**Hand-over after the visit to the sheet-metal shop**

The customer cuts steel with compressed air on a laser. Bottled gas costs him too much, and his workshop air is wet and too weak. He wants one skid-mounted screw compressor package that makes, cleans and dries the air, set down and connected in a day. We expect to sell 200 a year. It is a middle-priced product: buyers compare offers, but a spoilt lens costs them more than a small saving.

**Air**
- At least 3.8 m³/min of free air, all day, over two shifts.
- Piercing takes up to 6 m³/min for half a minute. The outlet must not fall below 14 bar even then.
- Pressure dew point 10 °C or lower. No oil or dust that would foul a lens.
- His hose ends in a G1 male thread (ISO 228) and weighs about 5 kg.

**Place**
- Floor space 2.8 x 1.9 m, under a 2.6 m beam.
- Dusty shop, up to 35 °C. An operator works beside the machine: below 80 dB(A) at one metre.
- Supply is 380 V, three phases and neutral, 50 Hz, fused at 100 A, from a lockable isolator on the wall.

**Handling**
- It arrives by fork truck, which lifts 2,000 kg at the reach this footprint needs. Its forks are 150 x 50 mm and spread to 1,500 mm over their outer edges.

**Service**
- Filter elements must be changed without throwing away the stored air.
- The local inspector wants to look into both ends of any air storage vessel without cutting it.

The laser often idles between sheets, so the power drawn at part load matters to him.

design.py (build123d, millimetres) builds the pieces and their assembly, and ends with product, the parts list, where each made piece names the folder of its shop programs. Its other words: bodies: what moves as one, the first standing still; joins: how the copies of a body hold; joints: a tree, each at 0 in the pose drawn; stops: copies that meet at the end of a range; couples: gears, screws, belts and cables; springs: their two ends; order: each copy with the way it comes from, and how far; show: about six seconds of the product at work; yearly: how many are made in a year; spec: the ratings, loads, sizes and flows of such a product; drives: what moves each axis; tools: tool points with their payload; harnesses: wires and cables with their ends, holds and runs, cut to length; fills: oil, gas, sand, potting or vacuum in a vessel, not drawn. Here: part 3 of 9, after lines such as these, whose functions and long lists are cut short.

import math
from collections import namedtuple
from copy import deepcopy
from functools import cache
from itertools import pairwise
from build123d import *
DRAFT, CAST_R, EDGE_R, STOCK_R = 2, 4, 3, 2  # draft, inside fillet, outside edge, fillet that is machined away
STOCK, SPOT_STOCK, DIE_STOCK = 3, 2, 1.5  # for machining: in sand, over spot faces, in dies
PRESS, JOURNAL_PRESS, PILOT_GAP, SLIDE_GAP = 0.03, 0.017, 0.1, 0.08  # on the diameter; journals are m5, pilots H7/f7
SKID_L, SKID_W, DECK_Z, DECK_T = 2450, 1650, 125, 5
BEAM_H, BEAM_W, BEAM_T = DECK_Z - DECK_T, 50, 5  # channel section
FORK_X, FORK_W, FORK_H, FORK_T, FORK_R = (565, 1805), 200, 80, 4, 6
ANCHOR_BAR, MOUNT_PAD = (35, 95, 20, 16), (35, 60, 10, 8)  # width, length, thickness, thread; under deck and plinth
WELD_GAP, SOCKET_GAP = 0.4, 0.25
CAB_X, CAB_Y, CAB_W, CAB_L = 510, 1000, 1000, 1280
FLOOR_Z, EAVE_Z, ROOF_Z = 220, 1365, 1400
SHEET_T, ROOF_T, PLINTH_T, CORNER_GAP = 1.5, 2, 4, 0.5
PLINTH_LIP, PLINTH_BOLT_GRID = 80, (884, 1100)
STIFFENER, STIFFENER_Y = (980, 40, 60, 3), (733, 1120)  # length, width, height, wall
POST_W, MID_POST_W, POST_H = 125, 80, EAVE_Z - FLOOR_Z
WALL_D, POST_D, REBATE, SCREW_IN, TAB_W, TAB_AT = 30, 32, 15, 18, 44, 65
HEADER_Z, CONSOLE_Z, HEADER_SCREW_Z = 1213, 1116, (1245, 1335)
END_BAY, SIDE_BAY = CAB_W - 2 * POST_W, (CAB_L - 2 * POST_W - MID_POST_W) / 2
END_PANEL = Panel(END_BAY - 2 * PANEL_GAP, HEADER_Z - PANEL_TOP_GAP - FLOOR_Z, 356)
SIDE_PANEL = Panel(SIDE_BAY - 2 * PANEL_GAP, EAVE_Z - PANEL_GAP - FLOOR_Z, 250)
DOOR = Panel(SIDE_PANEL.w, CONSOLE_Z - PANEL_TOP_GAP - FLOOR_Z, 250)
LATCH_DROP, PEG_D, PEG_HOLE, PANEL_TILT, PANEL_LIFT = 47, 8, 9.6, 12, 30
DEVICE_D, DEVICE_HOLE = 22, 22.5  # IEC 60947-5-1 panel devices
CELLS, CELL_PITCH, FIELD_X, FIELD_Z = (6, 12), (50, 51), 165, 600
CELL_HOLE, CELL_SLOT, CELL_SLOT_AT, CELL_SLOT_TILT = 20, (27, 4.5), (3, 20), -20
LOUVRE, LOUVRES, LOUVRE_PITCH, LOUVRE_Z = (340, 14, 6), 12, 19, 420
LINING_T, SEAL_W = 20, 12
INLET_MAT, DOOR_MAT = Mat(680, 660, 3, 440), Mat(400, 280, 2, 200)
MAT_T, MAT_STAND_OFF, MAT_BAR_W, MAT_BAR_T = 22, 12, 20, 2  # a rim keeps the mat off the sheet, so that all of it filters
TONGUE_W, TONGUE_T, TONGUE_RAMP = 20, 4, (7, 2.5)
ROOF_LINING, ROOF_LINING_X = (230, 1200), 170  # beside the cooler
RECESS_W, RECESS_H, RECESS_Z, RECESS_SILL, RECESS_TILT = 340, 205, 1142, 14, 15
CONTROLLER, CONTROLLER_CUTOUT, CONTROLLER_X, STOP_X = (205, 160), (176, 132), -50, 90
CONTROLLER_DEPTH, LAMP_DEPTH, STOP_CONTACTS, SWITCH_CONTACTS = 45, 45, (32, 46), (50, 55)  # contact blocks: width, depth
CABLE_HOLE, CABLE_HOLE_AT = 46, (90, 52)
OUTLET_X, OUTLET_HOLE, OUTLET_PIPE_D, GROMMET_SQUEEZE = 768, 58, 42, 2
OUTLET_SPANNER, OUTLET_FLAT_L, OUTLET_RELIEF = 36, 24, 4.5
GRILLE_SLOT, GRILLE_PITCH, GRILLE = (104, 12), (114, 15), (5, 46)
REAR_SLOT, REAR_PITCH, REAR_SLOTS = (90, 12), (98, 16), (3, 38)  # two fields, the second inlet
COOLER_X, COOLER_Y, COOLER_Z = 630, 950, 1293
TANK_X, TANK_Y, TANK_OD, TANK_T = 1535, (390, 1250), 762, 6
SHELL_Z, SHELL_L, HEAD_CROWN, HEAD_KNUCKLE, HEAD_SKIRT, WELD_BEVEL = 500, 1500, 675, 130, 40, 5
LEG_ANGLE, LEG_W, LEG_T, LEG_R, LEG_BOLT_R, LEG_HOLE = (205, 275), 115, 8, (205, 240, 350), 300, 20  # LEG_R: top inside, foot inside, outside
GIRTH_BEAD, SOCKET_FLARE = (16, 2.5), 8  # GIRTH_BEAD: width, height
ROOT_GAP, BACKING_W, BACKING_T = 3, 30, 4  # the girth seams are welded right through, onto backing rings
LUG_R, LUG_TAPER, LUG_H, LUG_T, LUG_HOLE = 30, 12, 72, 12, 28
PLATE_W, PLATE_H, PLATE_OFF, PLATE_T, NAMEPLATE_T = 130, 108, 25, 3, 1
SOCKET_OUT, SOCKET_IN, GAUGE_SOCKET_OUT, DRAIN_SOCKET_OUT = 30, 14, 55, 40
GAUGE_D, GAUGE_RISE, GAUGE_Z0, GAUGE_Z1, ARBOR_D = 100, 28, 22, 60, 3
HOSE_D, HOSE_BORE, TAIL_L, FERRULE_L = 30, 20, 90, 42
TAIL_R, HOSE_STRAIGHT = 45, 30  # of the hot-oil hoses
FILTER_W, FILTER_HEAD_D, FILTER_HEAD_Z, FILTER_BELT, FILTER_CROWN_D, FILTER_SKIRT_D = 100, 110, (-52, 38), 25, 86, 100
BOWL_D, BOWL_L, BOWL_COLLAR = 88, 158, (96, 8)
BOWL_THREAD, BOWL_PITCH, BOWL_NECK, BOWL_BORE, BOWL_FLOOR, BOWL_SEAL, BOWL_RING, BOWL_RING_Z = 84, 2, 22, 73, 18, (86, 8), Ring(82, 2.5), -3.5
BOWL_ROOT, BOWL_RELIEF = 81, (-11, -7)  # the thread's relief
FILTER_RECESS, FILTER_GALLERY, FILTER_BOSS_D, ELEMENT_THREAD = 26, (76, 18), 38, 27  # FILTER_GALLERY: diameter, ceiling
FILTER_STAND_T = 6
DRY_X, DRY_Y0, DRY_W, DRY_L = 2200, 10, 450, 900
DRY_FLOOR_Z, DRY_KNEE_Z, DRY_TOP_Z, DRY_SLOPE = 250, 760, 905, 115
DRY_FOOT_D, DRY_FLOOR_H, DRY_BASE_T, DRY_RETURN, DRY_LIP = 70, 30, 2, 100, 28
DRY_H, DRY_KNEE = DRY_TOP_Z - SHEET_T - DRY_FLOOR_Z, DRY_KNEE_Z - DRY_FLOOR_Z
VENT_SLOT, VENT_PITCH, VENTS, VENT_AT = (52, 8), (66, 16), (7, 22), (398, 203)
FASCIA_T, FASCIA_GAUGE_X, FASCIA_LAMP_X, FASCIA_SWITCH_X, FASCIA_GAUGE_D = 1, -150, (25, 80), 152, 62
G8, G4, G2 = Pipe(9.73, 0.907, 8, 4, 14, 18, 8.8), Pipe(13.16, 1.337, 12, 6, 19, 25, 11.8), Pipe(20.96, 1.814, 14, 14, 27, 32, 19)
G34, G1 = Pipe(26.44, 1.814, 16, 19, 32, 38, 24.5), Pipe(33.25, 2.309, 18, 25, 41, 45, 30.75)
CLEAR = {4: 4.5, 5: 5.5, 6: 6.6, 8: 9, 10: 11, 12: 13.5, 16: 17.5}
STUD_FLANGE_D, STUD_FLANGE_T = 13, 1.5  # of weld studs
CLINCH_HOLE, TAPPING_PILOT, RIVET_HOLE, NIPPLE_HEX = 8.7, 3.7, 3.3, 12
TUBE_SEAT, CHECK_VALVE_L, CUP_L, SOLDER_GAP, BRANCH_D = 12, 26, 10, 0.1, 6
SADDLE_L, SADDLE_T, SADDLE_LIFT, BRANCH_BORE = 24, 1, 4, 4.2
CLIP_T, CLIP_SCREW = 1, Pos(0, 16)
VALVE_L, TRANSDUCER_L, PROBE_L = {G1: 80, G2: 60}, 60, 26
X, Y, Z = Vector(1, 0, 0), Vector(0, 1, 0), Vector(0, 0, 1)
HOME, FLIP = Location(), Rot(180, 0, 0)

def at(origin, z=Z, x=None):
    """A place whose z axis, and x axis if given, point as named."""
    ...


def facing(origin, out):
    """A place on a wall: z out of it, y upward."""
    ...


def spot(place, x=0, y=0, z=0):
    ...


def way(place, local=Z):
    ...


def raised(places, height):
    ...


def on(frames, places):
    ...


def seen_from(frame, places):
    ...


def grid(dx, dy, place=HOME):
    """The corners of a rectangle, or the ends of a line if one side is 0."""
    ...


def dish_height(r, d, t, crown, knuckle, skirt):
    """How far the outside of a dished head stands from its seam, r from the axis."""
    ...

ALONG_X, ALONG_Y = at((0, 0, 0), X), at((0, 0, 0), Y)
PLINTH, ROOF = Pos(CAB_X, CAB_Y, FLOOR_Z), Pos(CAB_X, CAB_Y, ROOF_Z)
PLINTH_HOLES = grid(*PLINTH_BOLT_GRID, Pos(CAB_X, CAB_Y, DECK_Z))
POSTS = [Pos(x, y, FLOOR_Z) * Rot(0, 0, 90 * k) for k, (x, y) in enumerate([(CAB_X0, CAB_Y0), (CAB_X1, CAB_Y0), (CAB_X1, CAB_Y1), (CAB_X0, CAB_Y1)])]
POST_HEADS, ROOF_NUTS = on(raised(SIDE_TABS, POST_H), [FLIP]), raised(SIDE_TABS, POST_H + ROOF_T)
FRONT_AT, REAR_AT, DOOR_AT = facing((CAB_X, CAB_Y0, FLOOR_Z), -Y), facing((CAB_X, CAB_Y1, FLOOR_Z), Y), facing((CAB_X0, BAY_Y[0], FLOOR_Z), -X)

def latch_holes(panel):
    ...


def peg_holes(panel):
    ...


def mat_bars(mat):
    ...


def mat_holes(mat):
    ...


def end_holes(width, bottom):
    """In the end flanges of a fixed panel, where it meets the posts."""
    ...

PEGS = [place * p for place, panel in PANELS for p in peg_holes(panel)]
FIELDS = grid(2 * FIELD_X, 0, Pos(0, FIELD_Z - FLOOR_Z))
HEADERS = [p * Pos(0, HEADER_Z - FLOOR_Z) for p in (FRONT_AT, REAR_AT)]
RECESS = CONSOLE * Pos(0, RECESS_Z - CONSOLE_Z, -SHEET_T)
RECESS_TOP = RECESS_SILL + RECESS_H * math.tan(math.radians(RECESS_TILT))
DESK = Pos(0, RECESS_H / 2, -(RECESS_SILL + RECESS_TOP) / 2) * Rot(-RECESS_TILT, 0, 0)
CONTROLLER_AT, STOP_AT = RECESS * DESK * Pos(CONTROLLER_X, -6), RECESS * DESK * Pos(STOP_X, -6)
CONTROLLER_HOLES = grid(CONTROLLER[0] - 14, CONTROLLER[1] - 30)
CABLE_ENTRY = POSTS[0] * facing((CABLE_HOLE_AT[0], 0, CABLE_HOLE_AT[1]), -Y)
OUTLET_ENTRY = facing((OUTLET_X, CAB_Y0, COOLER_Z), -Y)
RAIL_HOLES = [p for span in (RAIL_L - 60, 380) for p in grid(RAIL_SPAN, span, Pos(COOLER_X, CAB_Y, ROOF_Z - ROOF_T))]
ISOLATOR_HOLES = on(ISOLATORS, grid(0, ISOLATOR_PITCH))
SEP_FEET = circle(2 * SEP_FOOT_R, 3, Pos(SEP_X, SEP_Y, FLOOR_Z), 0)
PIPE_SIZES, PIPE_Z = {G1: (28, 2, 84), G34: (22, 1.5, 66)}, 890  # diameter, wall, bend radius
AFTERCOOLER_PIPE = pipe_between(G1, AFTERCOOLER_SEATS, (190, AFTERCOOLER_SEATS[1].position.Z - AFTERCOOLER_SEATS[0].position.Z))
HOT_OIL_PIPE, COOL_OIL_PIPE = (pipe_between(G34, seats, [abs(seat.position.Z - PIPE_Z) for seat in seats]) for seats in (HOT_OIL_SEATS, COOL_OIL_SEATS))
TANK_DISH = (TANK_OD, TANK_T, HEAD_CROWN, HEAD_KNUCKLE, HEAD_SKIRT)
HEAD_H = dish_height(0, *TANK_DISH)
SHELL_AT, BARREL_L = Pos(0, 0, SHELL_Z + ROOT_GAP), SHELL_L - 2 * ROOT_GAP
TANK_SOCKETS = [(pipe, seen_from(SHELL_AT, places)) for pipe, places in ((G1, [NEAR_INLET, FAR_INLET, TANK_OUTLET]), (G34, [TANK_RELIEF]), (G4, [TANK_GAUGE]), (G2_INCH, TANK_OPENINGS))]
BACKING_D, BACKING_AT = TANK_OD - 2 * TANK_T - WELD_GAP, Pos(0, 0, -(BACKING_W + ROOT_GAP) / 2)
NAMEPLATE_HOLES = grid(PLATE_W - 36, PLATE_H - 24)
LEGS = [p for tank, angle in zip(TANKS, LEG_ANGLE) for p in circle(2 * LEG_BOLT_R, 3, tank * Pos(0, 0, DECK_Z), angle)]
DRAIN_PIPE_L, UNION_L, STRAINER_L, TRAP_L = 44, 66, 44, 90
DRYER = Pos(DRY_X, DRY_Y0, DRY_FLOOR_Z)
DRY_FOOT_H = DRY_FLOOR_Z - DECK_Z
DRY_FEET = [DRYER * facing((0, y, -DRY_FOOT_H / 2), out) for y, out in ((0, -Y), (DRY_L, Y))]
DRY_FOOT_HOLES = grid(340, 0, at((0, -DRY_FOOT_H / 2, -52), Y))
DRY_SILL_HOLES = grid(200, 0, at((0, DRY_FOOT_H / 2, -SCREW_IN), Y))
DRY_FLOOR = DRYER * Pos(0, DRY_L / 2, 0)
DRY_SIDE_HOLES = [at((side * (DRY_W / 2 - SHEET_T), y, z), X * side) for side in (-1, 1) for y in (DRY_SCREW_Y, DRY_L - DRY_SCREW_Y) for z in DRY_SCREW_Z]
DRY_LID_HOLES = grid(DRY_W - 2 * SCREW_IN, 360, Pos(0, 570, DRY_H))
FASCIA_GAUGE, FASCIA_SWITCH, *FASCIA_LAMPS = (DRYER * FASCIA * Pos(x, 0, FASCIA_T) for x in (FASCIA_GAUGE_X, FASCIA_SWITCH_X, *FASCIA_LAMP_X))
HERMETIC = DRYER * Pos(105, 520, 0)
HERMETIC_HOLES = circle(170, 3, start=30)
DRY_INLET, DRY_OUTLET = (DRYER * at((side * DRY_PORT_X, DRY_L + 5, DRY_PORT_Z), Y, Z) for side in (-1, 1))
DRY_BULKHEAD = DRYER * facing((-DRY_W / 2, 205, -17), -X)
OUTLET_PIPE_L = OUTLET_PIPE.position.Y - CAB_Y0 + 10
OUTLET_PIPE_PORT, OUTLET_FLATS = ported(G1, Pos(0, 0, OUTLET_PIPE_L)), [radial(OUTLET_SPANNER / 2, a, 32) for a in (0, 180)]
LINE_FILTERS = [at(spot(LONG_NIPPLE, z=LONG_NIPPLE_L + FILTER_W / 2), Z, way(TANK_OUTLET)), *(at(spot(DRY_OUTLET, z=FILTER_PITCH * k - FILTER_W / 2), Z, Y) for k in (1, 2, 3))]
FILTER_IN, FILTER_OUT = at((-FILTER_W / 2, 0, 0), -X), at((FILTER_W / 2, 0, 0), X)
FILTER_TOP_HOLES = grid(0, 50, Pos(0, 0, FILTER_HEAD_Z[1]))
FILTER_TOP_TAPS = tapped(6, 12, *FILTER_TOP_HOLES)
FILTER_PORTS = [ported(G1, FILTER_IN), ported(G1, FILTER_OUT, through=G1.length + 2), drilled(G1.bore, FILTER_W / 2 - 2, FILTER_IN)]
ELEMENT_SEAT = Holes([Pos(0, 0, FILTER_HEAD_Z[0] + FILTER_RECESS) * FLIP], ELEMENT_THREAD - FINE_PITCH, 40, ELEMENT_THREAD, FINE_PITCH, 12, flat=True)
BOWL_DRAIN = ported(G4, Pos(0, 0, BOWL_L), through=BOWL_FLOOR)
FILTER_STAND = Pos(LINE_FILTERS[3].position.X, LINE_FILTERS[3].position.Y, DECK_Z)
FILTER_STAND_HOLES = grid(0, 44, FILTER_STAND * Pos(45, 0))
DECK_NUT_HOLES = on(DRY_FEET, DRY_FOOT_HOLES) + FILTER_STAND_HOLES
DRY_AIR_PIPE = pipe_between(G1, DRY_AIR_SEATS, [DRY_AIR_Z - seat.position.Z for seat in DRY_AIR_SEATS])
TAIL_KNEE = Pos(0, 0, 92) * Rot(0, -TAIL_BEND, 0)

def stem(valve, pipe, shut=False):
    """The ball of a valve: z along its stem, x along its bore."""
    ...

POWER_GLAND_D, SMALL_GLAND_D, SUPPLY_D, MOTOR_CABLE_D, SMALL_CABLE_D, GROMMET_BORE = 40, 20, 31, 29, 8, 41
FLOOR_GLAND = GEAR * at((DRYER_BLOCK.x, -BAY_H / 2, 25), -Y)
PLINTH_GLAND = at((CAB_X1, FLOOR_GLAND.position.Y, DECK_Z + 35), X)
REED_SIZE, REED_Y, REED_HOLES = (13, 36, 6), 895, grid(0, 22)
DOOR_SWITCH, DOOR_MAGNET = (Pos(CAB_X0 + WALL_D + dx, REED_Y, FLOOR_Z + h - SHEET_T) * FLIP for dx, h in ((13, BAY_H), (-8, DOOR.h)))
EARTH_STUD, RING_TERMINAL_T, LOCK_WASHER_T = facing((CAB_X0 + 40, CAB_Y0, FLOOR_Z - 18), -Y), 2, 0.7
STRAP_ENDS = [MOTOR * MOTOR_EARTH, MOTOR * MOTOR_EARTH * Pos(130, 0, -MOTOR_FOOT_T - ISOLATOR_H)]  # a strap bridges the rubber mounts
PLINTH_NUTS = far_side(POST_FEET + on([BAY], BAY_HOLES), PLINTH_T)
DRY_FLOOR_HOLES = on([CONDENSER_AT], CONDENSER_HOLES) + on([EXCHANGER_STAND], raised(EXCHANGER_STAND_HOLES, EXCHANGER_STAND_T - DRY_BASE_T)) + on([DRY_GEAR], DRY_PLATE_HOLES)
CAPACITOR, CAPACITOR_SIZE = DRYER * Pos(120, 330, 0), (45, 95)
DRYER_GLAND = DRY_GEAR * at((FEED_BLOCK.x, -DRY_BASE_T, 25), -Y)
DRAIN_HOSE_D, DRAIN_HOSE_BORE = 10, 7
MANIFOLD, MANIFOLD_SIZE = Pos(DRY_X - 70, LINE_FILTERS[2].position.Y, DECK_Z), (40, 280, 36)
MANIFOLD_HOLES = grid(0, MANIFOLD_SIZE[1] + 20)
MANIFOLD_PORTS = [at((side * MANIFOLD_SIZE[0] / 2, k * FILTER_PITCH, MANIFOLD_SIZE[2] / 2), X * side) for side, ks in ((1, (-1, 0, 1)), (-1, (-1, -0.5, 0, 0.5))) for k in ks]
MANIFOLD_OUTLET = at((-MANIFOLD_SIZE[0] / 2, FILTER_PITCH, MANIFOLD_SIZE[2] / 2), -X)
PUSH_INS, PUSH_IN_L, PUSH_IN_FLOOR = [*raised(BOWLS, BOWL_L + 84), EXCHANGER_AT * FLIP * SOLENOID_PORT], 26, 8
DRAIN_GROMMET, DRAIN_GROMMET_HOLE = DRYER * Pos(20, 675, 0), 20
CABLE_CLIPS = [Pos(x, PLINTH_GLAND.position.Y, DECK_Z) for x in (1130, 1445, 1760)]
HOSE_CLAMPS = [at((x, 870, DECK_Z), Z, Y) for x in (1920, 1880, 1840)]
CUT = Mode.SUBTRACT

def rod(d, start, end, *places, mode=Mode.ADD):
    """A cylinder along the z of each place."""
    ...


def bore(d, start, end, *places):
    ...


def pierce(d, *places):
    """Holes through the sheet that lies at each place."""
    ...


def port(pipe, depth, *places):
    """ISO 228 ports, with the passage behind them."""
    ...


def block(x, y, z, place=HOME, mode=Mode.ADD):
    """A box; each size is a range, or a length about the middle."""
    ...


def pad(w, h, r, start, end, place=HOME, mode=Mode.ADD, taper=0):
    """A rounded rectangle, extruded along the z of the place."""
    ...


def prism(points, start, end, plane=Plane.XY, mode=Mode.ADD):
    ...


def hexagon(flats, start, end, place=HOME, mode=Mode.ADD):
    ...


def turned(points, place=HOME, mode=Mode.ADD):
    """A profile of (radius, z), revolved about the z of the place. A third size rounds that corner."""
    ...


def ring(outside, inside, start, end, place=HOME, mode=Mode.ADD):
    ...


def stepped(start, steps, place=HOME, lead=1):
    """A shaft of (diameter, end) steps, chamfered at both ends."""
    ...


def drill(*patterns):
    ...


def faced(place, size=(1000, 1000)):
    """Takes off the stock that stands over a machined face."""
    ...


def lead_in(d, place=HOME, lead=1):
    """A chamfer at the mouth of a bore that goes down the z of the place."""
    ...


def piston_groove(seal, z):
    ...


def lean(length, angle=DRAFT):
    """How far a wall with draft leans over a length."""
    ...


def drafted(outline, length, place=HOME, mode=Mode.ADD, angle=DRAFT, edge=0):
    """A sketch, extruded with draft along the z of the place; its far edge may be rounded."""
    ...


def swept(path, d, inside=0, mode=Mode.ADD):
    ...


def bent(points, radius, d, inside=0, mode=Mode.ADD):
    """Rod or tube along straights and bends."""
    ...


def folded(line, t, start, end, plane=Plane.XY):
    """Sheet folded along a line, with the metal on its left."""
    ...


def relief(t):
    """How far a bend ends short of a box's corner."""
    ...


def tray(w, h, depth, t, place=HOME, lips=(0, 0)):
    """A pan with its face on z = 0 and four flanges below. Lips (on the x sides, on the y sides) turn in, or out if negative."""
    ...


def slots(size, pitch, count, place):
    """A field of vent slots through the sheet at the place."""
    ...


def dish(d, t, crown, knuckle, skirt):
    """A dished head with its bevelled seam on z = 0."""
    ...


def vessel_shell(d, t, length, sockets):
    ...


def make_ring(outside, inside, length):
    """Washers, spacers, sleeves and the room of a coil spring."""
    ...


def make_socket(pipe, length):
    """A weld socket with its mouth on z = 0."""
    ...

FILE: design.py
@cache
def make_extension(pipe, length, union=False):
    """Female at z = 0, male beyond its length."""
    with BuildPart() as part:
        stepped(0, [(pipe.flats - 1, length), (pipe.d, length + pipe.length)], lead=0.5)
        if union:
            for flats, start, end in ((pipe.flats, 1, 14), (pipe.flats + 9, length / 2 - 11, length / 2 + 11), (pipe.flats, length - 13, length)):
                hexagon(flats, start, end)
        port(pipe, length + pipe.length, FLIP)
    return part.part


@cache
def make_valve_body(pipe):
    length, ball = VALVE_L[pipe], 0.8 * pipe.bore
    with BuildPart() as part:
        hexagon(pipe.flats, 0, length)
        stepped(pipe.length, [(1.2 * pipe.flats, length - pipe.length)])
        rod(0.7 * pipe.bore + 4, 0, ball + 12, stem(HOME, pipe))
        port(pipe, length, FLIP, Pos(0, 0, length))
        with Locations(stem(HOME, pipe) * Rot(0, 0, 90)):
            Sphere(ball + 0.1, mode=CUT)
        bore(8.2, 0, ball + 12, stem(HOME, pipe))
    return part.part


@cache
def make_valve_lever(pipe, length):
    """Ball, stem and lever."""
    ball = 0.8 * pipe.bore
    top = ball + 12.2
    with BuildPart() as part:
        Sphere(ball, rotation=(0, 0, 90))
        rod(8, 0, top + 9)
        bore(pipe.bore, -ball, ball, ALONG_X)
        folded([(-10, top), (12, top), (22, top + 9), (length - 2, top + 9)], 2.5, -8, 8, Plane.XZ)
        pad(length - 26, 19, 5, top + 6, top + 14, Pos(length / 2 + 13, 0))
        hexagon(13, top + 2.5, top + 8)
    return part.part


@cache
def make_safety_valve():
    with BuildPart() as part:
        hexagon(G34.flats + 4, 0, 22)
        turned([(0, 22), (17, 22), (17, 50), (14, 56), (14, 92), (9, 96), (9, 106), (0, 106)])
        port(G34, 28, FLIP)
        bore(10, -20, 20, at((0, 0, 41), X))
        ring(26, 19, -1.5, 1.5, at((0, 0, 116), X))
    return part.part


def ferrule(place):
    """The crimped sleeve of a hose tail; the hose seats on the place."""
    stepped(-6, [(HOSE_D + 6, FERRULE_L)], place, lead=2)
    bore(HOSE_D, 0, FERRULE_L, place)
    bore(HOSE_BORE, -6, 0, place)


@cache
def make_hose_tail(bend=False):
    seat = (TAIL_KNEE if bend else HOME) * Pos(0, 0, TAIL_L - FERRULE_L)
    with BuildPart() as part:
        rod(G1.d, -G1.length, 42)
        hexagon(G1.flats, 0, NIPPLE_HEX)
        hexagon(G1.flats - 3, 18, 38)
        bore(HOSE_BORE, -G1.length, 42)
        if bend:
            bent([(0, 0, 42), TAIL_KNEE.position, spot(seat, z=-6)], 60, 27, HOSE_BORE)
        ferrule(seat)
    return part.part


def make_tube(tube, *branches):
    with BuildPart() as part:
        bent(tube.points, tube.radius, tube.d, tube.d - 2 * tube.wall)
        if branches:
            bore(BRANCH_BORE, 0, tube.d, *branches)
    return part.part


def solder_cup(d, *places):
    """A socket for a copper tube, with its mouth on z = 0 and the passage behind it."""
    bore(d + SOLDER_GAP, -CUP_L, 0, *places)
    bore(0.7 * d, -3 * CUP_L, 0, *places)


def hose_path(run, straight):
    """The centre line of a hose, in the frame of its first seat: each corner is rounded as widely as its neighbours allow."""
    end = run.start.inverse() * run.end
    via = [spot(run.start.inverse(), *p) for p in run.via]
    points = [Vector(), Z * (straight + run.leads[0]), *via, spot(end, z=straight + run.leads[1]), end.position]
    legs = [b - a for a, b in pairwise(points)]
    shares = [run.leads[0], *(leg.length / 2 for leg in legs[1:-1]), run.leads[1]]
    with BuildLine() as path:
        last = points[0]
        for corner, (a, b), room in zip(points[1:], pairwise(leg.normalized() for leg in legs), pairwise(shares)):
            reach = min(room) - 1
            Line(last, corner - a * reach)
            last = corner + b * reach
            TangentArc(corner - a * reach, last, tangent=a)
        Line(last, points[-1])
    return path.wire()


def make_hose(run, d=HOSE_D, inside=HOSE_BORE, straight=FERRULE_L):
    path = hose_path(run, straight)
    with BuildPart() as part:
        swept(path, d, inside)
    return part.part


def tail_places(run, bend):
    """The knee of a hose's steel tail, and the mouth of its ferrule."""
    reach = TAIL_R * math.tan(math.radians(bend / 2)) + 2
    knee = Pos(0, 0, run.pipe.length + 8 + run.drop + reach) * Rot(0, bend, 0)
    return knee, knee * Pos(0, 0, reach + FERRULE_L)


def free_hose(run):
    """The centre line between the ferrules, in the frame of the first seat."""
    first, last = (tail_places(run, bend)[1] for bend in run.tails)
    return first * hose_path(run._replace(start=run.start * first, end=run.end * last), HOSE_STRAIGHT)


def make_hose_line(run):
    """A hose with a crimped tail and a swivel nut at each end."""
    pipe, path = run.pipe, free_hose(run)
    with BuildPart() as part:
        for seat, bend in zip(seen_from(run.start, [run.start, run.end]), run.tails):
            knee, mouth = on([seat], tail_places(run, bend))
            line = [spot(seat, z=pipe.length + 4), knee.position, spot(mouth, z=2 - FERRULE_L)]
            hexagon(pipe.flats, 0, pipe.length + 6, seat)
            port(pipe, pipe.length + 6, seat * FLIP)
            if bend:
                bent(line, TAIL_R, pipe.bore + 5, pipe.bore + 0.2)
            else:
                ring(pipe.bore + 5, pipe.bore + 0.2, 0, (line[2] - line[0]).length, at(line[0], way(seat)))
            ring(pipe.flats - 1, pipe.bore, -FERRULE_L, 1, mouth)
        swept(path, pipe.bore + 9, pipe.bore + 0.4)
    return part.part


@cache
def make_pipe_nut(pipe):
    with BuildPart() as part:
        hexagon(pipe.flats, 2, pipe.length + 10)
        bore(pipe.d, 0, pipe.length + 2)
        bore(PIPE_SIZES[pipe][0], 0, pipe.length + 10)
    return part.part


def make_aftercooler_pipe():
    return make_tube(AFTERCOOLER_PIPE)


def make_hot_oil_pipe():
    return make_tube(HOT_OIL_PIPE)


def make_cool_oil_pipe():
    return make_tube(COOL_OIL_PIPE)


def make_dry_air_pipe():
    return make_tube(DRY_AIR_PIPE)


# ============================================================ skid


def channel(length):
    """Along y, with its back on x = 0."""
    block((0, BEAM_W), length, BEAM_H)
    block((BEAM_T, BEAM_W), length, BEAM_H - 2 * BEAM_T, mode=CUT)


def mitred_channel(length):
    channel(length)
    prism([(0, -length / 2), (length / 2, 0), (0, length / 2)], -BEAM_H, BEAM_H, mode=Mode.INTERSECT)


@cache
def make_long_beam():
    with BuildPart() as part:
        mitred_channel(SKID_L)
        for x in FORK_X:
            pad(FORK_W, FORK_H, FORK_R, 0, BEAM_T, at((0, SKID_L / 2 - x, 0), X), CUT)
    return part.part


@cache
def make_end_beam():
    with BuildPart() as part:
        mitred_channel(SKID_W)
    return part.part


@cache
def make_cross_beam():
    with BuildPart() as part:
        channel(SKID_W - 2 * BEAM_T)
        for corner in grid(SKID_W, BEAM_H, ALONG_X):  # coped to enter the long beams
            block(2 * (BEAM_W + WELD_GAP), 2 * (BEAM_T + WELD_GAP), (0, BEAM_W), corner, CUT)
    return part.part


@cache
def make_fork_tube():
    with BuildPart() as part:
        pad(FORK_W, FORK_H, FORK_R, 0, SKID_W, ALONG_Y)
        pad(FORK_W - 2 * FORK_T, FORK_H - 2 * FORK_T, FORK_R - FORK_T, 0, SKID_W, ALONG_Y, CUT)
    return part.part


def make_deck():
    small_parts = on([MANIFOLD], MANIFOLD_HOLES) + on(CABLE_CLIPS + HOSE_CLAMPS, [CLIP_SCREW])
    with BuildPart() as part:
        block((0, SKID_L), (0, SKID_W), (-DECK_T, 0))
        for d, places in ((CLEAR[16], PLINTH_HOLES + LEGS), (CLEAR[8], DECK_NUT_HOLES), (8, small_parts)):
            pierce(d, *raised(places, -DECK_Z))
    return part.part


@cache
def make_tapped_bar(w, length, t, d):
    with BuildPart() as part:
        block(w, length, (-t, 0))
        bore(d, -t, 0)
    return part.part


def make_anchor_bar():
    return make_tapped_bar(*ANCHOR_BAR)


def make_mount_pad():
    return make_tapped_bar(*MOUNT_PAD)


# ============================================================ compressor cabinet


def make_plinth():
    with BuildPart() as part:
        tray(CAB_W, CAB_L, FLOOR_Z - DECK_Z, PLINTH_T, lips=(PLINTH_LIP, 0))
        pierce(CLEAR[16], *seen_from(PLINTH, PLINTH_HOLES))
        pierce(38, *grid(*PLINTH_BOLT_GRID))  # for the socket wrench
        pierce(SMALL_GLAND_D + 14, *seen_from(PLINTH, [FLOOR_GLAND]))  # the bay's gland hangs through
        for d, places in ((6, [*PEGS, EARTH_STUD, STRAP_ENDS[1]]), (CLINCH_HOLE, PLINTH_NUTS), (CLEAR[8], ISOLATOR_HOLES + SEP_FEET), (SMALL_GLAND_D + 0.5, [PLINTH_GLAND])):
            pierce(d, *seen_from(PLINTH, places))
    return part.part


@cache
def make_stiffener():
    length, w, h, wall = STIFFENER
    with BuildPart() as part:
        pad(w, h, 2 * wall, -length / 2, length / 2, ALONG_X)
        pad(w - 2 * wall, h - 2 * wall, wall, -length / 2, length / 2, ALONG_X, CUT)
    return part.part


def post_tabs(face):
    """The tabs at a post's foot and head. The face has x along the post's outside and y inward."""
    for end in raised([face], 0) + raised([face], POST_H):
        block(TAB_W + 4, (0, SHEET_T), 2 * relief(SHEET_T) + 2, end, CUT)
    folded([(WALL_D - 2, POST_H), (0, POST_H), (0, 0), (WALL_D - 2, 0)], SHEET_T, -TAB_W / 2, TAB_W / 2, Plane(face * ALONG_X))
    bore(CLEAR[6], 0, POST_H, face * Pos(0, SCREW_IN))


@cache
def make_corner_post():
    half = [(POST_D, POST_W + REBATE), (POST_D, POST_W), (0, POST_W)]
    with BuildPart() as part:
        folded([*half, (0, 0), *((y, x) for x, y in half[::-1])], SHEET_T, 0, POST_H)
        post_tabs(Pos(TAB_AT, 0))
        post_tabs(Pos(0, TAB_AT) * Rot(0, 0, -90))
        for z in HEADER_SCREW_Z:
            pierce(CLINCH_HOLE, at((POST_W, SCREW_IN, z - FLOOR_Z), X), at((SCREW_IN, POST_W, z - FLOOR_Z), Y))
    return part.part


def make_entry_post():
    post = make_corner_post()
    with BuildPart() as part:
        add(post)
        pierce(CABLE_HOLE, *seen_from(POSTS[0], [CABLE_ENTRY]))
    return part.part


@cache
def make_middle_post():
    half = [(-MID_POST_W / 2 - REBATE, POST_D), (-MID_POST_W / 2, POST_D), (-MID_POST_W / 2, 0)]
    with BuildPart() as part:
        folded(half + [(-x, y) for x, y in half[::-1]], SHEET_T, 0, POST_H)
        post_tabs(HOME)
        bore(CLINCH_HOLE, -MID_POST_W, MID_POST_W, *(at((0, SCREW_IN, z - FLOOR_Z), X) for z in HEADER_SCREW_Z))
    return part.part


def fixed_panel(width, bottom):
    tray(width, EAVE_Z - bottom, WALL_D, SHEET_T, Pos(0, (EAVE_Z - bottom) / 2))
    pierce(CLEAR[6], *end_holes(width, bottom))


def make_rear_header():
    with BuildPart() as part:
        fixed_panel(END_BAY, HEADER_Z)
    return part.part


def make_front_header():
    with BuildPart() as part:
        fixed_panel(END_BAY, HEADER_Z)
        pierce(OUTLET_HOLE, *seen_from(HEADERS[0], [OUTLET_ENTRY]))
    return part.part


def make_console_panel():
    with BuildPart() as part:
        fixed_panel(SIDE_BAY, CONSOLE_Z)
        block(RECESS_W, (0, RECESS_H), 2 * SHEET_T, Pos(0, RECESS_Z - CONSOLE_Z), CUT)
    return part.part


def make_console_recess():
    """The sloping desk behind the console's window, with sill, ceiling and two cheeks."""
    half, flat = RECESS_W / 2, RECESS_H / 2 - 2
    with BuildPart() as part:
        folded([(half, 6), (half, 0), (-half, 0), (-half, 6)], SHEET_T, -flat, flat, Plane(DESK * Rot(90, 0, 0)))
        for x in (half, -half - SHEET_T):
            prism([(0.3, 0), (0.3, 1.6 - RECESS_SILL), (RECESS_H - 0.3, 1.8 - RECESS_TOP), (RECESS_H - 0.3, 0)], x, x + SHEET_T, Plane.YZ)
        folded([(RECESS_H, 0), (RECESS_H, -RECESS_TOP), (0, -RECESS_SILL), (0, 0)], SHEET_T, 2 - half, half - 2, Plane.YZ)
        controller, stop = seen_from(RECESS, [CONTROLLER_AT, STOP_AT])
        block(*CONTROLLER_CUTOUT, 4 * SHEET_T, controller, CUT)
        pierce(CLEAR[4], *on([controller], CONTROLLER_HOLES))
        pierce(DEVICE_HOLE, stop)
    return part.part


def loose_panel(panel):
    """A lift-off panel, with its origin in the middle of its lower edge."""
    tray(panel.w, panel.h, WALL_D, SHEET_T, Pos(0, panel.h / 2))
    pierce(DEVICE_HOLE, *latch_holes(panel))
    pierce(PEG_HOLE, *peg_holes(panel))


def make_intake_panel():
    size = [count * pitch + 20 for count, pitch in zip(CELLS, CELL_PITCH)]
    with BuildSketch() as cell:
        Circle(CELL_HOLE / 2)
        with PolarLocations(0, 4), Locations(CELL_SLOT_AT):
            Rectangle(*CELL_SLOT, rotation=CELL_SLOT_TILT)
    perforated = Face(Wire.make_rect(*size), [Plane(p).from_local_coords(deepcopy(hole)) for p in GridLocations(*CELL_PITCH, *CELLS) for hole in cell.wires()])
    with BuildPart() as part:
        loose_panel(END_PANEL)
        for centre in FIELDS:
            block(*size, (-SHEET_T, 0), centre, CUT)
        for centre in FIELDS:
            extrude(centre * perforated, -SHEET_T, dir=Z)
    return part.part


def make_rear_panel():
    with BuildPart() as part:
        loose_panel(END_PANEL)
        for centre in FIELDS:
            slots(REAR_SLOT, REAR_PITCH, REAR_SLOTS, centre)
    return part.part


@cache
def make_side_panel():
    with BuildPart() as part:
        loose_panel(SIDE_PANEL)
    return part.part


def make_electrical_door():
    length, w, h = LOUVRE
    with BuildPart() as hood:
        prism([(-w / 2, 0), (w / 2, 0), (-w / 2, h)], -length / 2, length / 2, Plane.YZ)
        prism([(-length / 2, 0), (length / 2, 0), (0, length / 2)], -w, w, Plane.XZ, Mode.INTERSECT)
    with BuildPart() as part:
        loose_panel(DOOR)
        pierce(RIVET_HOLE, *seen_from(DOOR_AT, on([DOOR_MAGNET], REED_HOLES)))
        for z, mode in ((0, Mode.ADD), (-SHEET_T, CUT)):
            with Locations((0, LOUVRE_Z - FLOOR_Z, z)), GridLocations(0, LOUVRE_PITCH, 1, LOUVRES):
                add(hood.part, mode=mode)
    return part.part


@cache
def make_lining(panel, bottom=25):
    with BuildPart() as part:
        block(panel.w - 12, (bottom, panel.h - 2 * LATCH_DROP - 25), (-LINING_T, 0))
    return part.part


def make_side_lining():
    return make_lining(SIDE_PANEL)


def make_rear_lining():
    return make_lining(END_PANEL, FIELD_Z - FLOOR_Z + INLET_MAT.h / 2 + 5)


def make_roof_lining():
    with BuildPart() as part:
        block(*ROOF_LINING, (-LINING_T, 0))
    return part.part


@cache
def make_panel_seal():
    with BuildPart() as part:
        block(SEAL_W, (0, POST_H), (0, POST_D - WALL_D))
    return part.part


@cache
def make_top_seal(panel, gap):
    with BuildPart() as part:
        block(panel.w, (0, gap), SEAL_W)
    return part.part


@cache
def make_filter_mat(mat):
    with BuildPart() as part:
        block(mat.w, mat.h, (-MAT_T, 0))
        for left, right in pairwise(bar.position.X for bar in mat_bars(mat)):
            block((left + MAT_BAR_W / 2, right - MAT_BAR_W / 2), mat.h - 2 * MAT_BAR_W, (-MAT_T, MAT_STAND_OFF - MAT_T), mode=CUT)
        bore(STUD_FLANGE_D, -MAT_T, 0, *mat_holes(mat))
    return part.part


@cache
def make_mat_bar(mat=INLET_MAT):
    """These hold a filter mat against the fan's draught; they come off by hand to wash it."""
    with BuildPart() as part:
        pad(MAT_BAR_W, mat.h, EDGE_R, 0, MAT_BAR_T)
        pierce(CLEAR[6], *grid(0, mat.stud_pitch))
    return part.part


def make_door_mat_bar():
    return make_mat_bar(DOOR_MAT)


def make_roof():
    depth = ROOF_Z - EAVE_Z
    with BuildPart() as part:
        tray(CAB_W, CAB_L, depth, ROOF_T, lips=(WALL_D, 0))
        pierce(CLINCH_HOLE, *seen_from(ROOF, POST_HEADS))
        pierce(CLEAR[6], *seen_from(ROOF, RAIL_HOLES))
        slots(GRILLE_SLOT, GRILLE_PITCH, GRILLE, Pos(COOLER_X - CAB_X, COOLER_Y - CAB_Y))
    return part.part


@cache
def make_peg():
    with BuildPart() as part:
        turned([(0, -8), (3, -8), (3, 0), (PEG_D / 2, 0), (PEG_D / 2, 10), (2.8, 14), (0, 14)])
        hexagon(4, 10, 14, mode=CUT)
    return part.part


@cache
def make_latch_body():
    with BuildPart() as part:
        with BuildSketch():
            SlotOverall(50, 36, rotation=90)
        extrude(amount=5)
        chamfer(part.edges().group_by(Axis.Z)[-1], 2.5)
        rod(DEVICE_D, -22, 0)
        bore(12.2, -22, 5)
    return part.part


@cache
def make_latch_knob():
    with BuildPart() as part:
        stepped(-WALL_D - 10, [(8, -WALL_D), (16, -22.1), (12, 5.1), (24, 9)], lead=0.6)
        prism([(12, 5.5), (12, 11), (-14, 17), (-22, 17), (-22, 5.5)], -5, 5, Plane.YZ)
    return part.part


@cache
def make_latch_cam():
    """The ramps on its tongue draw the panel onto its seals."""
    edge, (run, rise) = TONGUE_W / 2, TONGUE_RAMP
    with BuildPart() as part:
        pad(TONGUE_W, LATCH_DROP + 26, 6, -TONGUE_T, 0, Pos(0, LATCH_DROP / 2 + 2))
        for side in (-1, 1):
            prism([(side * (edge - run), 0), (side * edge, 0), (side * edge, -rise)], -2 * LATCH_DROP, -TONGUE_W, Plane.XZ, CUT)
        hexagon(13, -9, -TONGUE_T)
        bore(8, -9, 0)
    return part.part


def make_controller():
    with BuildPart() as part:
        pad(*CONTROLLER, 8, 0, 10)
        block(CONTROLLER_CUTOUT[0] - 1, CONTROLLER_CUTOUT[1] - 1, (-CONTROLLER_DEPTH, 0))
        block(155, 88, (9, 10), Pos(0, 14), CUT)
        with Locations((0, -54, 10)), GridLocations(25, 0, 7, 1):
            Box(18, 16, 2)
        bore(4, 0, 8, *CONTROLLER_HOLES)
    return part.part


def make_screen():
    with BuildPart() as part:
        block(155, 88, (9, 10), Pos(0, 14))
    return part.part


def make_stop_body():
    with BuildPart() as part:
        stepped(-20, [(DEVICE_D, 0), (56, 1.5), (30, 14)], lead=0.5)
        bore(14.2, -4, 14)
    return part.part


def make_stop_button():
    with BuildPart() as part:
        turned([(0, 0), (7, 0), (7, 18), (14, 18), (22, 26), (22, 33), (16, 38), (0, 40)])
    return part.part


@cache
def make_contact_block(w, depth):
    """Screws onto the barrel of a panel device, from behind."""
    with BuildPart() as part:
        pad(w, 42, 3, -depth, 0)
        bore(DEVICE_D, -20, 0)
    return part.part


# ============================================================ receivers


@cache
def make_receiver_shell():
    with BuildPart() as part:
        vessel_shell(TANK_OD, TANK_T, BARREL_L, TANK_SOCKETS)
    return part.part


@cache
def make_top_head():
    with BuildPart() as part:
        dish(*TANK_DISH)
    return part.part


@cache
def make_bottom_head():
    head = make_top_head()
    with BuildPart() as part:
        add(head)
        bore(G2.boss + SOCKET_GAP, 0, HEAD_H + 1)
    return part.part


def make_backing_ring():
    return make_ring(BACKING_D, BACKING_D - 2 * BACKING_T, BACKING_W)


@cache
def make_girth_weld():
    """Weld metal: it fills the head's bevel and the root gap down to the backing ring, and its crown laps head and shell."""
    r, (w, h), middle = TANK_OD / 2, GIRTH_BEAD, (WELD_BEVEL - ROOT_GAP) / 2
    with BuildPart() as part:
        with BuildSketch(Plane.XZ):
            with BuildLine():
                crown = ThreePointArc((r, middle - w / 2), (r + h, middle), (r, middle + w / 2))
                Polyline(crown @ 1, (r, WELD_BEVEL), (r - WELD_BEVEL, 0), (BACKING_D / 2, 0), (BACKING_D / 2, -ROOT_GAP), (r, -ROOT_GAP), crown @ 0)
            make_face()
        revolve(axis=Axis.Z)
    return part.part


@cache
def make_weld_outlet(pipe, out):
    """A socket whose flared foot sits on the receiver's shell."""
    r, barrel = pipe.boss / 2, make_socket(pipe, out + SOCKET_IN)
    with BuildPart() as part:
        turned([(r - 1, SOCKET_FLARE + 1 - out), (r + SOCKET_FLARE, -out), (r + SOCKET_FLARE, -out - TANK_T), (r - 1, -out - TANK_T)])
        bore(TANK_OD + SOCKET_GAP, -pipe.boss, pipe.boss, at((0, 0, -out - TANK_OD / 2), X))
        add(barrel)
    return part.part

@cache
def make_leg_cheek():
    """Its top edge follows the head. The origin is on the deck, beside the leg's bolt."""
    top, heel, toe = (r - LEG_BOLT_R for r in LEG_R)
    edge = [top + (toe - top) * k / 8 for k in range(9)]
    saddle = [(x, SHELL_Z - DECK_Z - dish_height(math.hypot(x + LEG_BOLT_R, LEG_W / 2 - LEG_T), *TANK_DISH) - 0.15) for x in edge]
    with BuildPart() as part:
        with BuildSketch(Plane.XZ):
            with BuildLine():
                Polyline(saddle[0], (heel, 30), (heel, LEG_T), (toe, LEG_T), saddle[-1])
                for k in range(0, 8, 2):
                    ThreePointArc(*saddle[k : k + 3])
            make_face()
        extrude(amount=LEG_T / 2, both=True)
    return part.part


@cache
def make_leg_foot():
    _, heel, toe = (r - LEG_BOLT_R for r in LEG_R)
    with BuildPart() as part:
        block((heel, toe), LEG_W, (0, LEG_T))
        bore(LEG_HOLE, 0, LEG_T)
    return part.part


@cache
def make_lug():
    crown = HEAD_CROWN + TANK_T
    with BuildPart() as part:
        with BuildSketch(Plane.YZ):
            with BuildLine():
                eye = CenterArc((0, LUG_H - LUG_R), LUG_R, LUG_TAPER, 180 - 2 * LUG_TAPER)
                right, left = (PolarLine(eye @ end, LUG_H, 270 + side * LUG_TAPER) for end, side in ((0, 1), (1, -1)))
                Line(right @ 1, left @ 1)
            make_face()
            with Locations((0, -crown)):
                Circle(crown, mode=CUT)
            with Locations(eye.arc_center):
                Circle(LUG_HOLE / 2, mode=CUT)
        extrude(amount=LUG_T / 2, both=True)
    return part.part


@cache
def make_nameplate_bracket():
    foot = math.sqrt((TANK_OD / 2) ** 2 - (PLATE_W / 2 - PLATE_T) ** 2) - TANK_OD / 2 - PLATE_OFF
    with BuildPart() as part:
        folded([(PLATE_W / 2, foot), (PLATE_W / 2, 0), (-PLATE_W / 2, 0), (-PLATE_W / 2, foot)], PLATE_T, -PLATE_H / 2, PLATE_H / 2, Plane.XZ)
        pierce(RIVET_HOLE, *NAMEPLATE_HOLES)
    return part.part


@cache
def make_nameplate():
    with BuildPart() as part:
        pad(PLATE_W - 20, PLATE_H - 8, 3, 0, NAMEPLATE_T)
        pierce(RIVET_HOLE, *NAMEPLATE_HOLES)
    return part.part


@cache
def make_gauge_case():
    centre = Pos(GAUGE_RISE, 0)
    with BuildPart() as part:
        stepped(GAUGE_Z0, [(GAUGE_D - 4, GAUGE_Z1 - 12), (GAUGE_D, GAUGE_Z1)], centre, lead=2)
        bore(GAUGE_D - 10, GAUGE_Z1 - 8, GAUGE_Z1, centre)
        rod(ARBOR_D, GAUGE_Z1 - 8, GAUGE_Z1 - 5, centre)
        rod(G4.d, -G4.length, 0)
        hexagon(17, 0, GAUGE_Z0)
        bore(3, -G4.length, 10)
    return part.part


@cache
def make_dial(d):
    with BuildPart() as part:
        ring(d, ARBOR_D + 1, -1, 0)
        with PolarLocations(0.41 * d, 11, -135, 270, endpoint=True):
            Box(0.1 * d, 1.2, 0.6, mode=CUT)
    return part.part


@cache
def make_pointer(d):
    with BuildPart() as part:
        rod(0.1 * d, 0, 2)
        prism([(-0.14 * d, -1.8), (0.38 * d, -0.4), (0.38 * d, 0.4), (-0.14 * d, 1.8)], 1, 1.6)
        bore(ARBOR_D, 0, 2)
    return part.part


@cache
def make_window(d):
    with BuildPart() as part:
        rod(d, 3, 5)
    return part.part


def make_outlet_pipe():
    with BuildPart() as part:
        stepped(-G1.length, [(G1.d, -OUTLET_RELIEF), (G1.core - 1, 0), (OUTLET_PIPE_D, OUTLET_PIPE_L)], lead=1.5)
        bore(G1.bore, -G1.length, OUTLET_PIPE_L)
        drill(OUTLET_PIPE_PORT)
        for flat in OUTLET_FLATS:
            block(OUTLET_FLAT_L, OUTLET_PIPE_D, (0, OUTLET_PIPE_D), flat, CUT)
    return part.part


@cache
def make_strainer():
    with BuildPart() as part:
        stepped(-G2.length, [(G2.d, 0), (25, STRAINER_L)], lead=0.5)
        hexagon(G2.flats, STRAINER_L - 16, STRAINER_L)
        rod(18, 0, 28, Pos(0, 0, 11) * Rot(0, 70, 0))
        port(G2, STRAINER_L + G2.length, Pos(0, 0, STRAINER_L))
    return part.part


@cache
def make_drain_trap():
    """A float drain with a push-in outlet; x points down."""
    with BuildPart() as part:
        stepped(-G2.length, [(G2.d, 0), (30, 58), (19, TRAP_L)])
        turned([(0, -19), (22, -19), (26, -16), (26, 20), (18, 32), (0, 34)], at((0, 0, 29), X))
        bore(7, -G2.length, 20)
        bore(7, 38, TRAP_L)
        bore(10, TRAP_L - 12, TRAP_L)
    return part.part


def make_bulkhead():
    with BuildPart() as part:
        stepped(-22, [(14, 0), (16, 18)], lead=0.6)
        hexagon(17, 0, 5)
        bore(7, -22, 18)
        bore(10, 6, 18)
    return part.part


# ============================================================ line filters


@cache
def filter_gallery():
    """The room round the element's boss that leads to the outlet; a web on the other side holds the inlet."""
    d = FILTER_GALLERY[0]
    with BuildSketch() as gallery:
        Circle(d / 2)
        Circle(FILTER_BOSS_D / 2, mode=CUT)
        Rectangle(d, FILTER_BOSS_D - 2, align=(Align.MAX, Align.CENTER), mode=CUT)
        with Locations((FILTER_W / 2 - G1.length, 0)):
            Rectangle(d, d, align=(Align.MIN, Align.CENTER), mode=CUT)
        fillet(gallery.vertices().filter_by(lambda v: abs(v.Y) > 1), CAST_R)
    return gallery.sketch


@cache
def filter_head_casting():
    """Parted through its ports."""
    (low, high), belt = FILTER_HEAD_Z, FILTER_BELT
    r, skirt, crown, mouth = FILTER_HEAD_D / 2, FILTER_SKIRT_D / 2, FILTER_CROWN_D / 2 + DIE_STOCK, (BOWL_THREAD - BOWL_PITCH) / 2 - DIE_STOCK
    bottom, floor, top, pin = low - DIE_STOCK, low + FILTER_RECESS - DIE_STOCK, high + DIE_STOCK, ELEMENT_SEAT.d / 2 - DIE_STOCK
    with BuildPart() as part:
        turned(
            [(0, floor), (mouth - lean(FILTER_RECESS), floor, STOCK_R), (mouth, bottom), (skirt - lean(-belt - bottom), bottom), (skirt, -belt - 4, CAST_R), (r - lean(belt), -belt, EDGE_R), (r, 0)]
            + [(r - lean(belt), belt, EDGE_R), (crown + lean(top - belt), belt + 1, CAST_R), (crown, top), (0, top)]
        )
        drafted(filter_gallery(), FILTER_GALLERY[1] - floor + STOCK_R, Pos(0, 0, floor - STOCK_R), CUT, edge=2)
        turned([(0, floor), (pin, floor), (pin - lean(ELEMENT_SEAT.depth), floor + ELEMENT_SEAT.depth, EDGE_R), (0, floor + ELEMENT_SEAT.depth)], mode=CUT)
    return part.part


@cache
def make_filter_head():
    (low, high), (seal, land) = FILTER_HEAD_Z, BOWL_SEAL
    floor, casting = low + FILTER_RECESS, filter_head_casting()
    with BuildPart() as part:
        add(casting)
        for face in (Pos(0, 0, high), Pos(0, 0, low) * FLIP, FILTER_IN, FILTER_OUT):
            faced(face)
        ring(FILTER_HEAD_D + 2, FILTER_CROWN_D, FILTER_BELT - 0.5, high, mode=CUT)
        bore(seal, low, low + land)
        lead_in(seal, Pos(0, 0, low) * FLIP)
        bore(BOWL_THREAD, low, floor)  # M84 x 2
        bore(BOWL_THREAD + 1, low + BOWL_NECK, floor)
        drill(ELEMENT_SEAT, *FILTER_PORTS, FILTER_TOP_TAPS)
    return part.part


@cache
def filter_bowl_casting():
    """Parted at its collar."""
    r, (collar, wide), neck, inside = BOWL_D / 2, BOWL_COLLAR, BOWL_SEAL[0] / 2 + DIE_STOCK, BOWL_BORE / 2
    rim, seat, floor, end = -BOWL_NECK - DIE_STOCK, -DIE_STOCK, BOWL_L - BOWL_FLOOR, BOWL_L + DIE_STOCK
    with BuildPart() as part:
        turned(
            [(inside, rim), (neck - lean(BOWL_NECK), rim), (neck, seat, STOCK_R), (collar / 2, seat), (collar / 2 - lean(wide - seat), wide, EDGE_R), (r, wide + 4, CAST_R)]
            + [(r - lean(floor - wide), floor + 4, 12), (r - 18, end), (0, end), (0, floor), (inside - lean(floor - rim), floor, 10)]
        )
    return part.part


@cache
def make_filter_bowl():
    casting, land, crest, root = filter_bowl_casting(), (BOWL_SEAL[0] - SLIDE_GAP) / 2, BOWL_THREAD / 2, BOWL_ROOT / 2
    with BuildPart() as part:
        add(casting)
        faced(Pos(0, 0, BOWL_L))
        faced(Pos(0, 0, -BOWL_NECK) * FLIP)
        neck = [(root, -BOWL_NECK), (crest, crest - root - BOWL_NECK), (crest, BOWL_RELIEF[0]), *((root, z) for z in BOWL_RELIEF), (land, BOWL_RELIEF[1]), (land, 0)]
        turned([*neck, (BOWL_D, 0), (BOWL_D, -BOWL_NECK)], mode=CUT)
        piston_groove(BOWL_RING, BOWL_RING_Z)
        drill(BOWL_DRAIN)
    return part.part


@cache
def make_line_element():
    with BuildPart() as part:
        stepped(-FILTER_RECESS - 10, [(ELEMENT_THREAD, -FILTER_RECESS), (33, 10 - FILTER_RECESS), (56, 118)])
        bore(21, -FILTER_RECESS - 10, 0)
        bore(36, -6, 112)
        bore(8, -30, 30, *(at((0, 0, z), X) for z in range(10, 100, 20)))  # the pores of the glass fibre
    return part.part


@cache
def make_filter_drain():
    with BuildPart() as part:
        turned([(0, -G4.length), (G4.d / 2, -G4.length), (G4.d / 2, 0), (10, 0), (10, 10), (18, 16), (18, 40), (8, 46), (8, 54), (16, 58), (16, 78), (10, 84), (0, 84)])
        port(G4, 30, Pos(0, 0, 84))
        bore(G4.bore, -G4.length, 30)
    return part.part


@cache
def make_drain_fitting():
    """A push-in fitting, whose collet grips the hose."""
    with BuildPart() as part:
        stepped(-G4.length, [(G4.d, 0), (17, PUSH_IN_L - 4), (13, PUSH_IN_L - 2), (16, PUSH_IN_L)], lead=0.5)
        hexagon(G4.flats, 0, 8)
        bore(G4.bore, -G4.length, PUSH_IN_L)
        bore(DRAIN_HOSE_D, PUSH_IN_FLOOR, PUSH_IN_L)
    return part.part


def make_manifold():
    w, length, h = MANIFOLD_SIZE
    with BuildPart() as part:
        block(w, length, (0, h))
        pad(w, length + 40, 5, 0, 4)
        bore(G2.bore, 5 - length / 2, length / 2 - 5, Pos(0, 0, h / 2) * ALONG_Y)
        bore(DRAIN_HOSE_BORE, -w / 2, 0, *MANIFOLD_PORTS)
        port(G2, w / 2, MANIFOLD_OUTLET)
        pierce(CLEAR[8], *MANIFOLD_HOLES)
    return part.part


def make_filter_stand():
    top = LINE_FILTERS[3].position.Z + FILTER_HEAD_Z[1] + FILTER_STAND_T - DECK_Z
    with BuildPart() as part:
        folded([(20, 0), (85, 0), (85, top), (-42, top)], FILTER_STAND_T, -40, 40, Plane.XZ)
        pierce(CLEAR[8], *seen_from(FILTER_STAND, FILTER_STAND_HOLES))
        pierce(CLEAR[6], *seen_from(FILTER_STAND, on(LINE_FILTERS[3:], FILTER_TOP_HOLES)))
    return part.part


# ============================================================ dryer


@cache
def make_dryer_foot():
    with BuildPart() as part:
        tray(DRY_W, DRY_FOOT_H, DRY_FOOT_D, DRY_BASE_T)
        pierce(CLEAR[8], *DRY_FOOT_HOLES)
        pierce(16, *raised(DRY_FOOT_HOLES, DRY_FOOT_H))  # for the key
        pierce(TAPPING_PILOT, *DRY_SILL_HOLES)
    return part.part


def make_dryer_floor():
    with BuildPart() as part:
        tray(DRY_W, DRY_L - 2 * DRY_FOOT_D, DRY_FLOOR_H, DRY_BASE_T)
        pierce(TAPPING_PILOT, *seen_from(DRY_FLOOR, DRY_FLOOR_HOLES))
        pierce(CLINCH_HOLE, *seen_from(DRY_FLOOR, on([HERMETIC], HERMETIC_HOLES)))
        for d, place in ((14.3, DRY_BULKHEAD), (SMALL_GLAND_D + 0.5, DRYER_GLAND), (DRAIN_GROMMET_HOLE, DRAIN_GROMMET), (CLEAR[8], CAPACITOR)):
            pierce(d, *seen_from(DRY_FLOOR, [place]))
    return part.part


def dryer_end(line, face, high):
    """An end panel along a line of (y, z), with returns that the side panels screw to."""
    half = DRY_W / 2 - SHEET_T
    folded(line, SHEET_T, -half, half, Plane.YZ)
    for edge in grid(2 * half, 0, face):
        block(2 * relief(SHEET_T), (0, DRY_LIP), (0, high + 2), edge, CUT)
    folded([(-half, DRY_RETURN), (-half, 0), (half, 0), (half, DRY_RETURN)], SHEET_T, relief(SHEET_T), high, Plane(face))
    pierce(TAPPING_PILOT, *DRY_SIDE_HOLES)
    pierce(CLEAR[5], *seen_from(DRYER, on(DRY_FEET, DRY_SILL_HOLES)))


def fascia_holes(frame):
    pierce(FASCIA_GAUGE_D + 0.5, *seen_from(frame, [FASCIA_GAUGE]))
    pierce(DEVICE_HOLE, *seen_from(frame, [FASCIA_SWITCH, *FASCIA_LAMPS]))


def make_dryer_front():
    with BuildPart() as part:
        dryer_end([(DRY_SLOPE + DRY_LIP, DRY_H), (DRY_SLOPE, DRY_H), (0, DRY_KNEE), (0, 0), (DRY_LIP, 0)], HOME, DRY_KNEE - 8)
        fascia_holes(DRYER)
    return part.part


def make_dryer_back():
    with BuildPart() as part:
        dryer_end([(DRY_L - DRY_LIP, 0), (DRY_L, 0), (DRY_L, DRY_H), (DRY_L - DRY_LIP, DRY_H)], Pos(0, DRY_L) * Rot(0, 0, 180), DRY_H - 12)
        pierce(G1.boss + 5, *seen_from(DRYER, [DRY_INLET, DRY_OUTLET]))
    return part.part


@cache
def make_dryer_left_side():
    edge, x = 3, -DRY_W / 2
    lips = (DRY_SLOPE + DRY_LIP + 5, DRY_L - DRY_RETURN - 5)
    with BuildPart() as part:
        prism([(edge, 0), (DRY_L - edge, 0), (DRY_L - edge, DRY_H), (DRY_SLOPE + 1, DRY_H), (edge, DRY_KNEE + 2)], x, x + SHEET_T, Plane.YZ)
        for z in (0, DRY_H):
            block(DRY_W, (lips[0] - 2, lips[1] + 2), 2 * relief(SHEET_T) + 2, Pos(0, 0, z), CUT)
        folded([(x + DRY_LIP, DRY_H), (x, DRY_H), (x, 0), (x + DRY_LIP, 0)], SHEET_T, -lips[1], -lips[0], Plane.XZ)
        pierce(CLEAR[5], *DRY_SIDE_HOLES)
        pierce(TAPPING_PILOT, *DRY_LID_HOLES)
        slots(VENT_SLOT, VENT_PITCH, VENTS, facing((x, *VENT_AT), -X))
    return part.part


def make_dryer_right_side():
    left = make_dryer_left_side()
    with BuildPart() as part:
        add(left)
        mirror(about=Plane.YZ, mode=Mode.REPLACE)
    return part.part
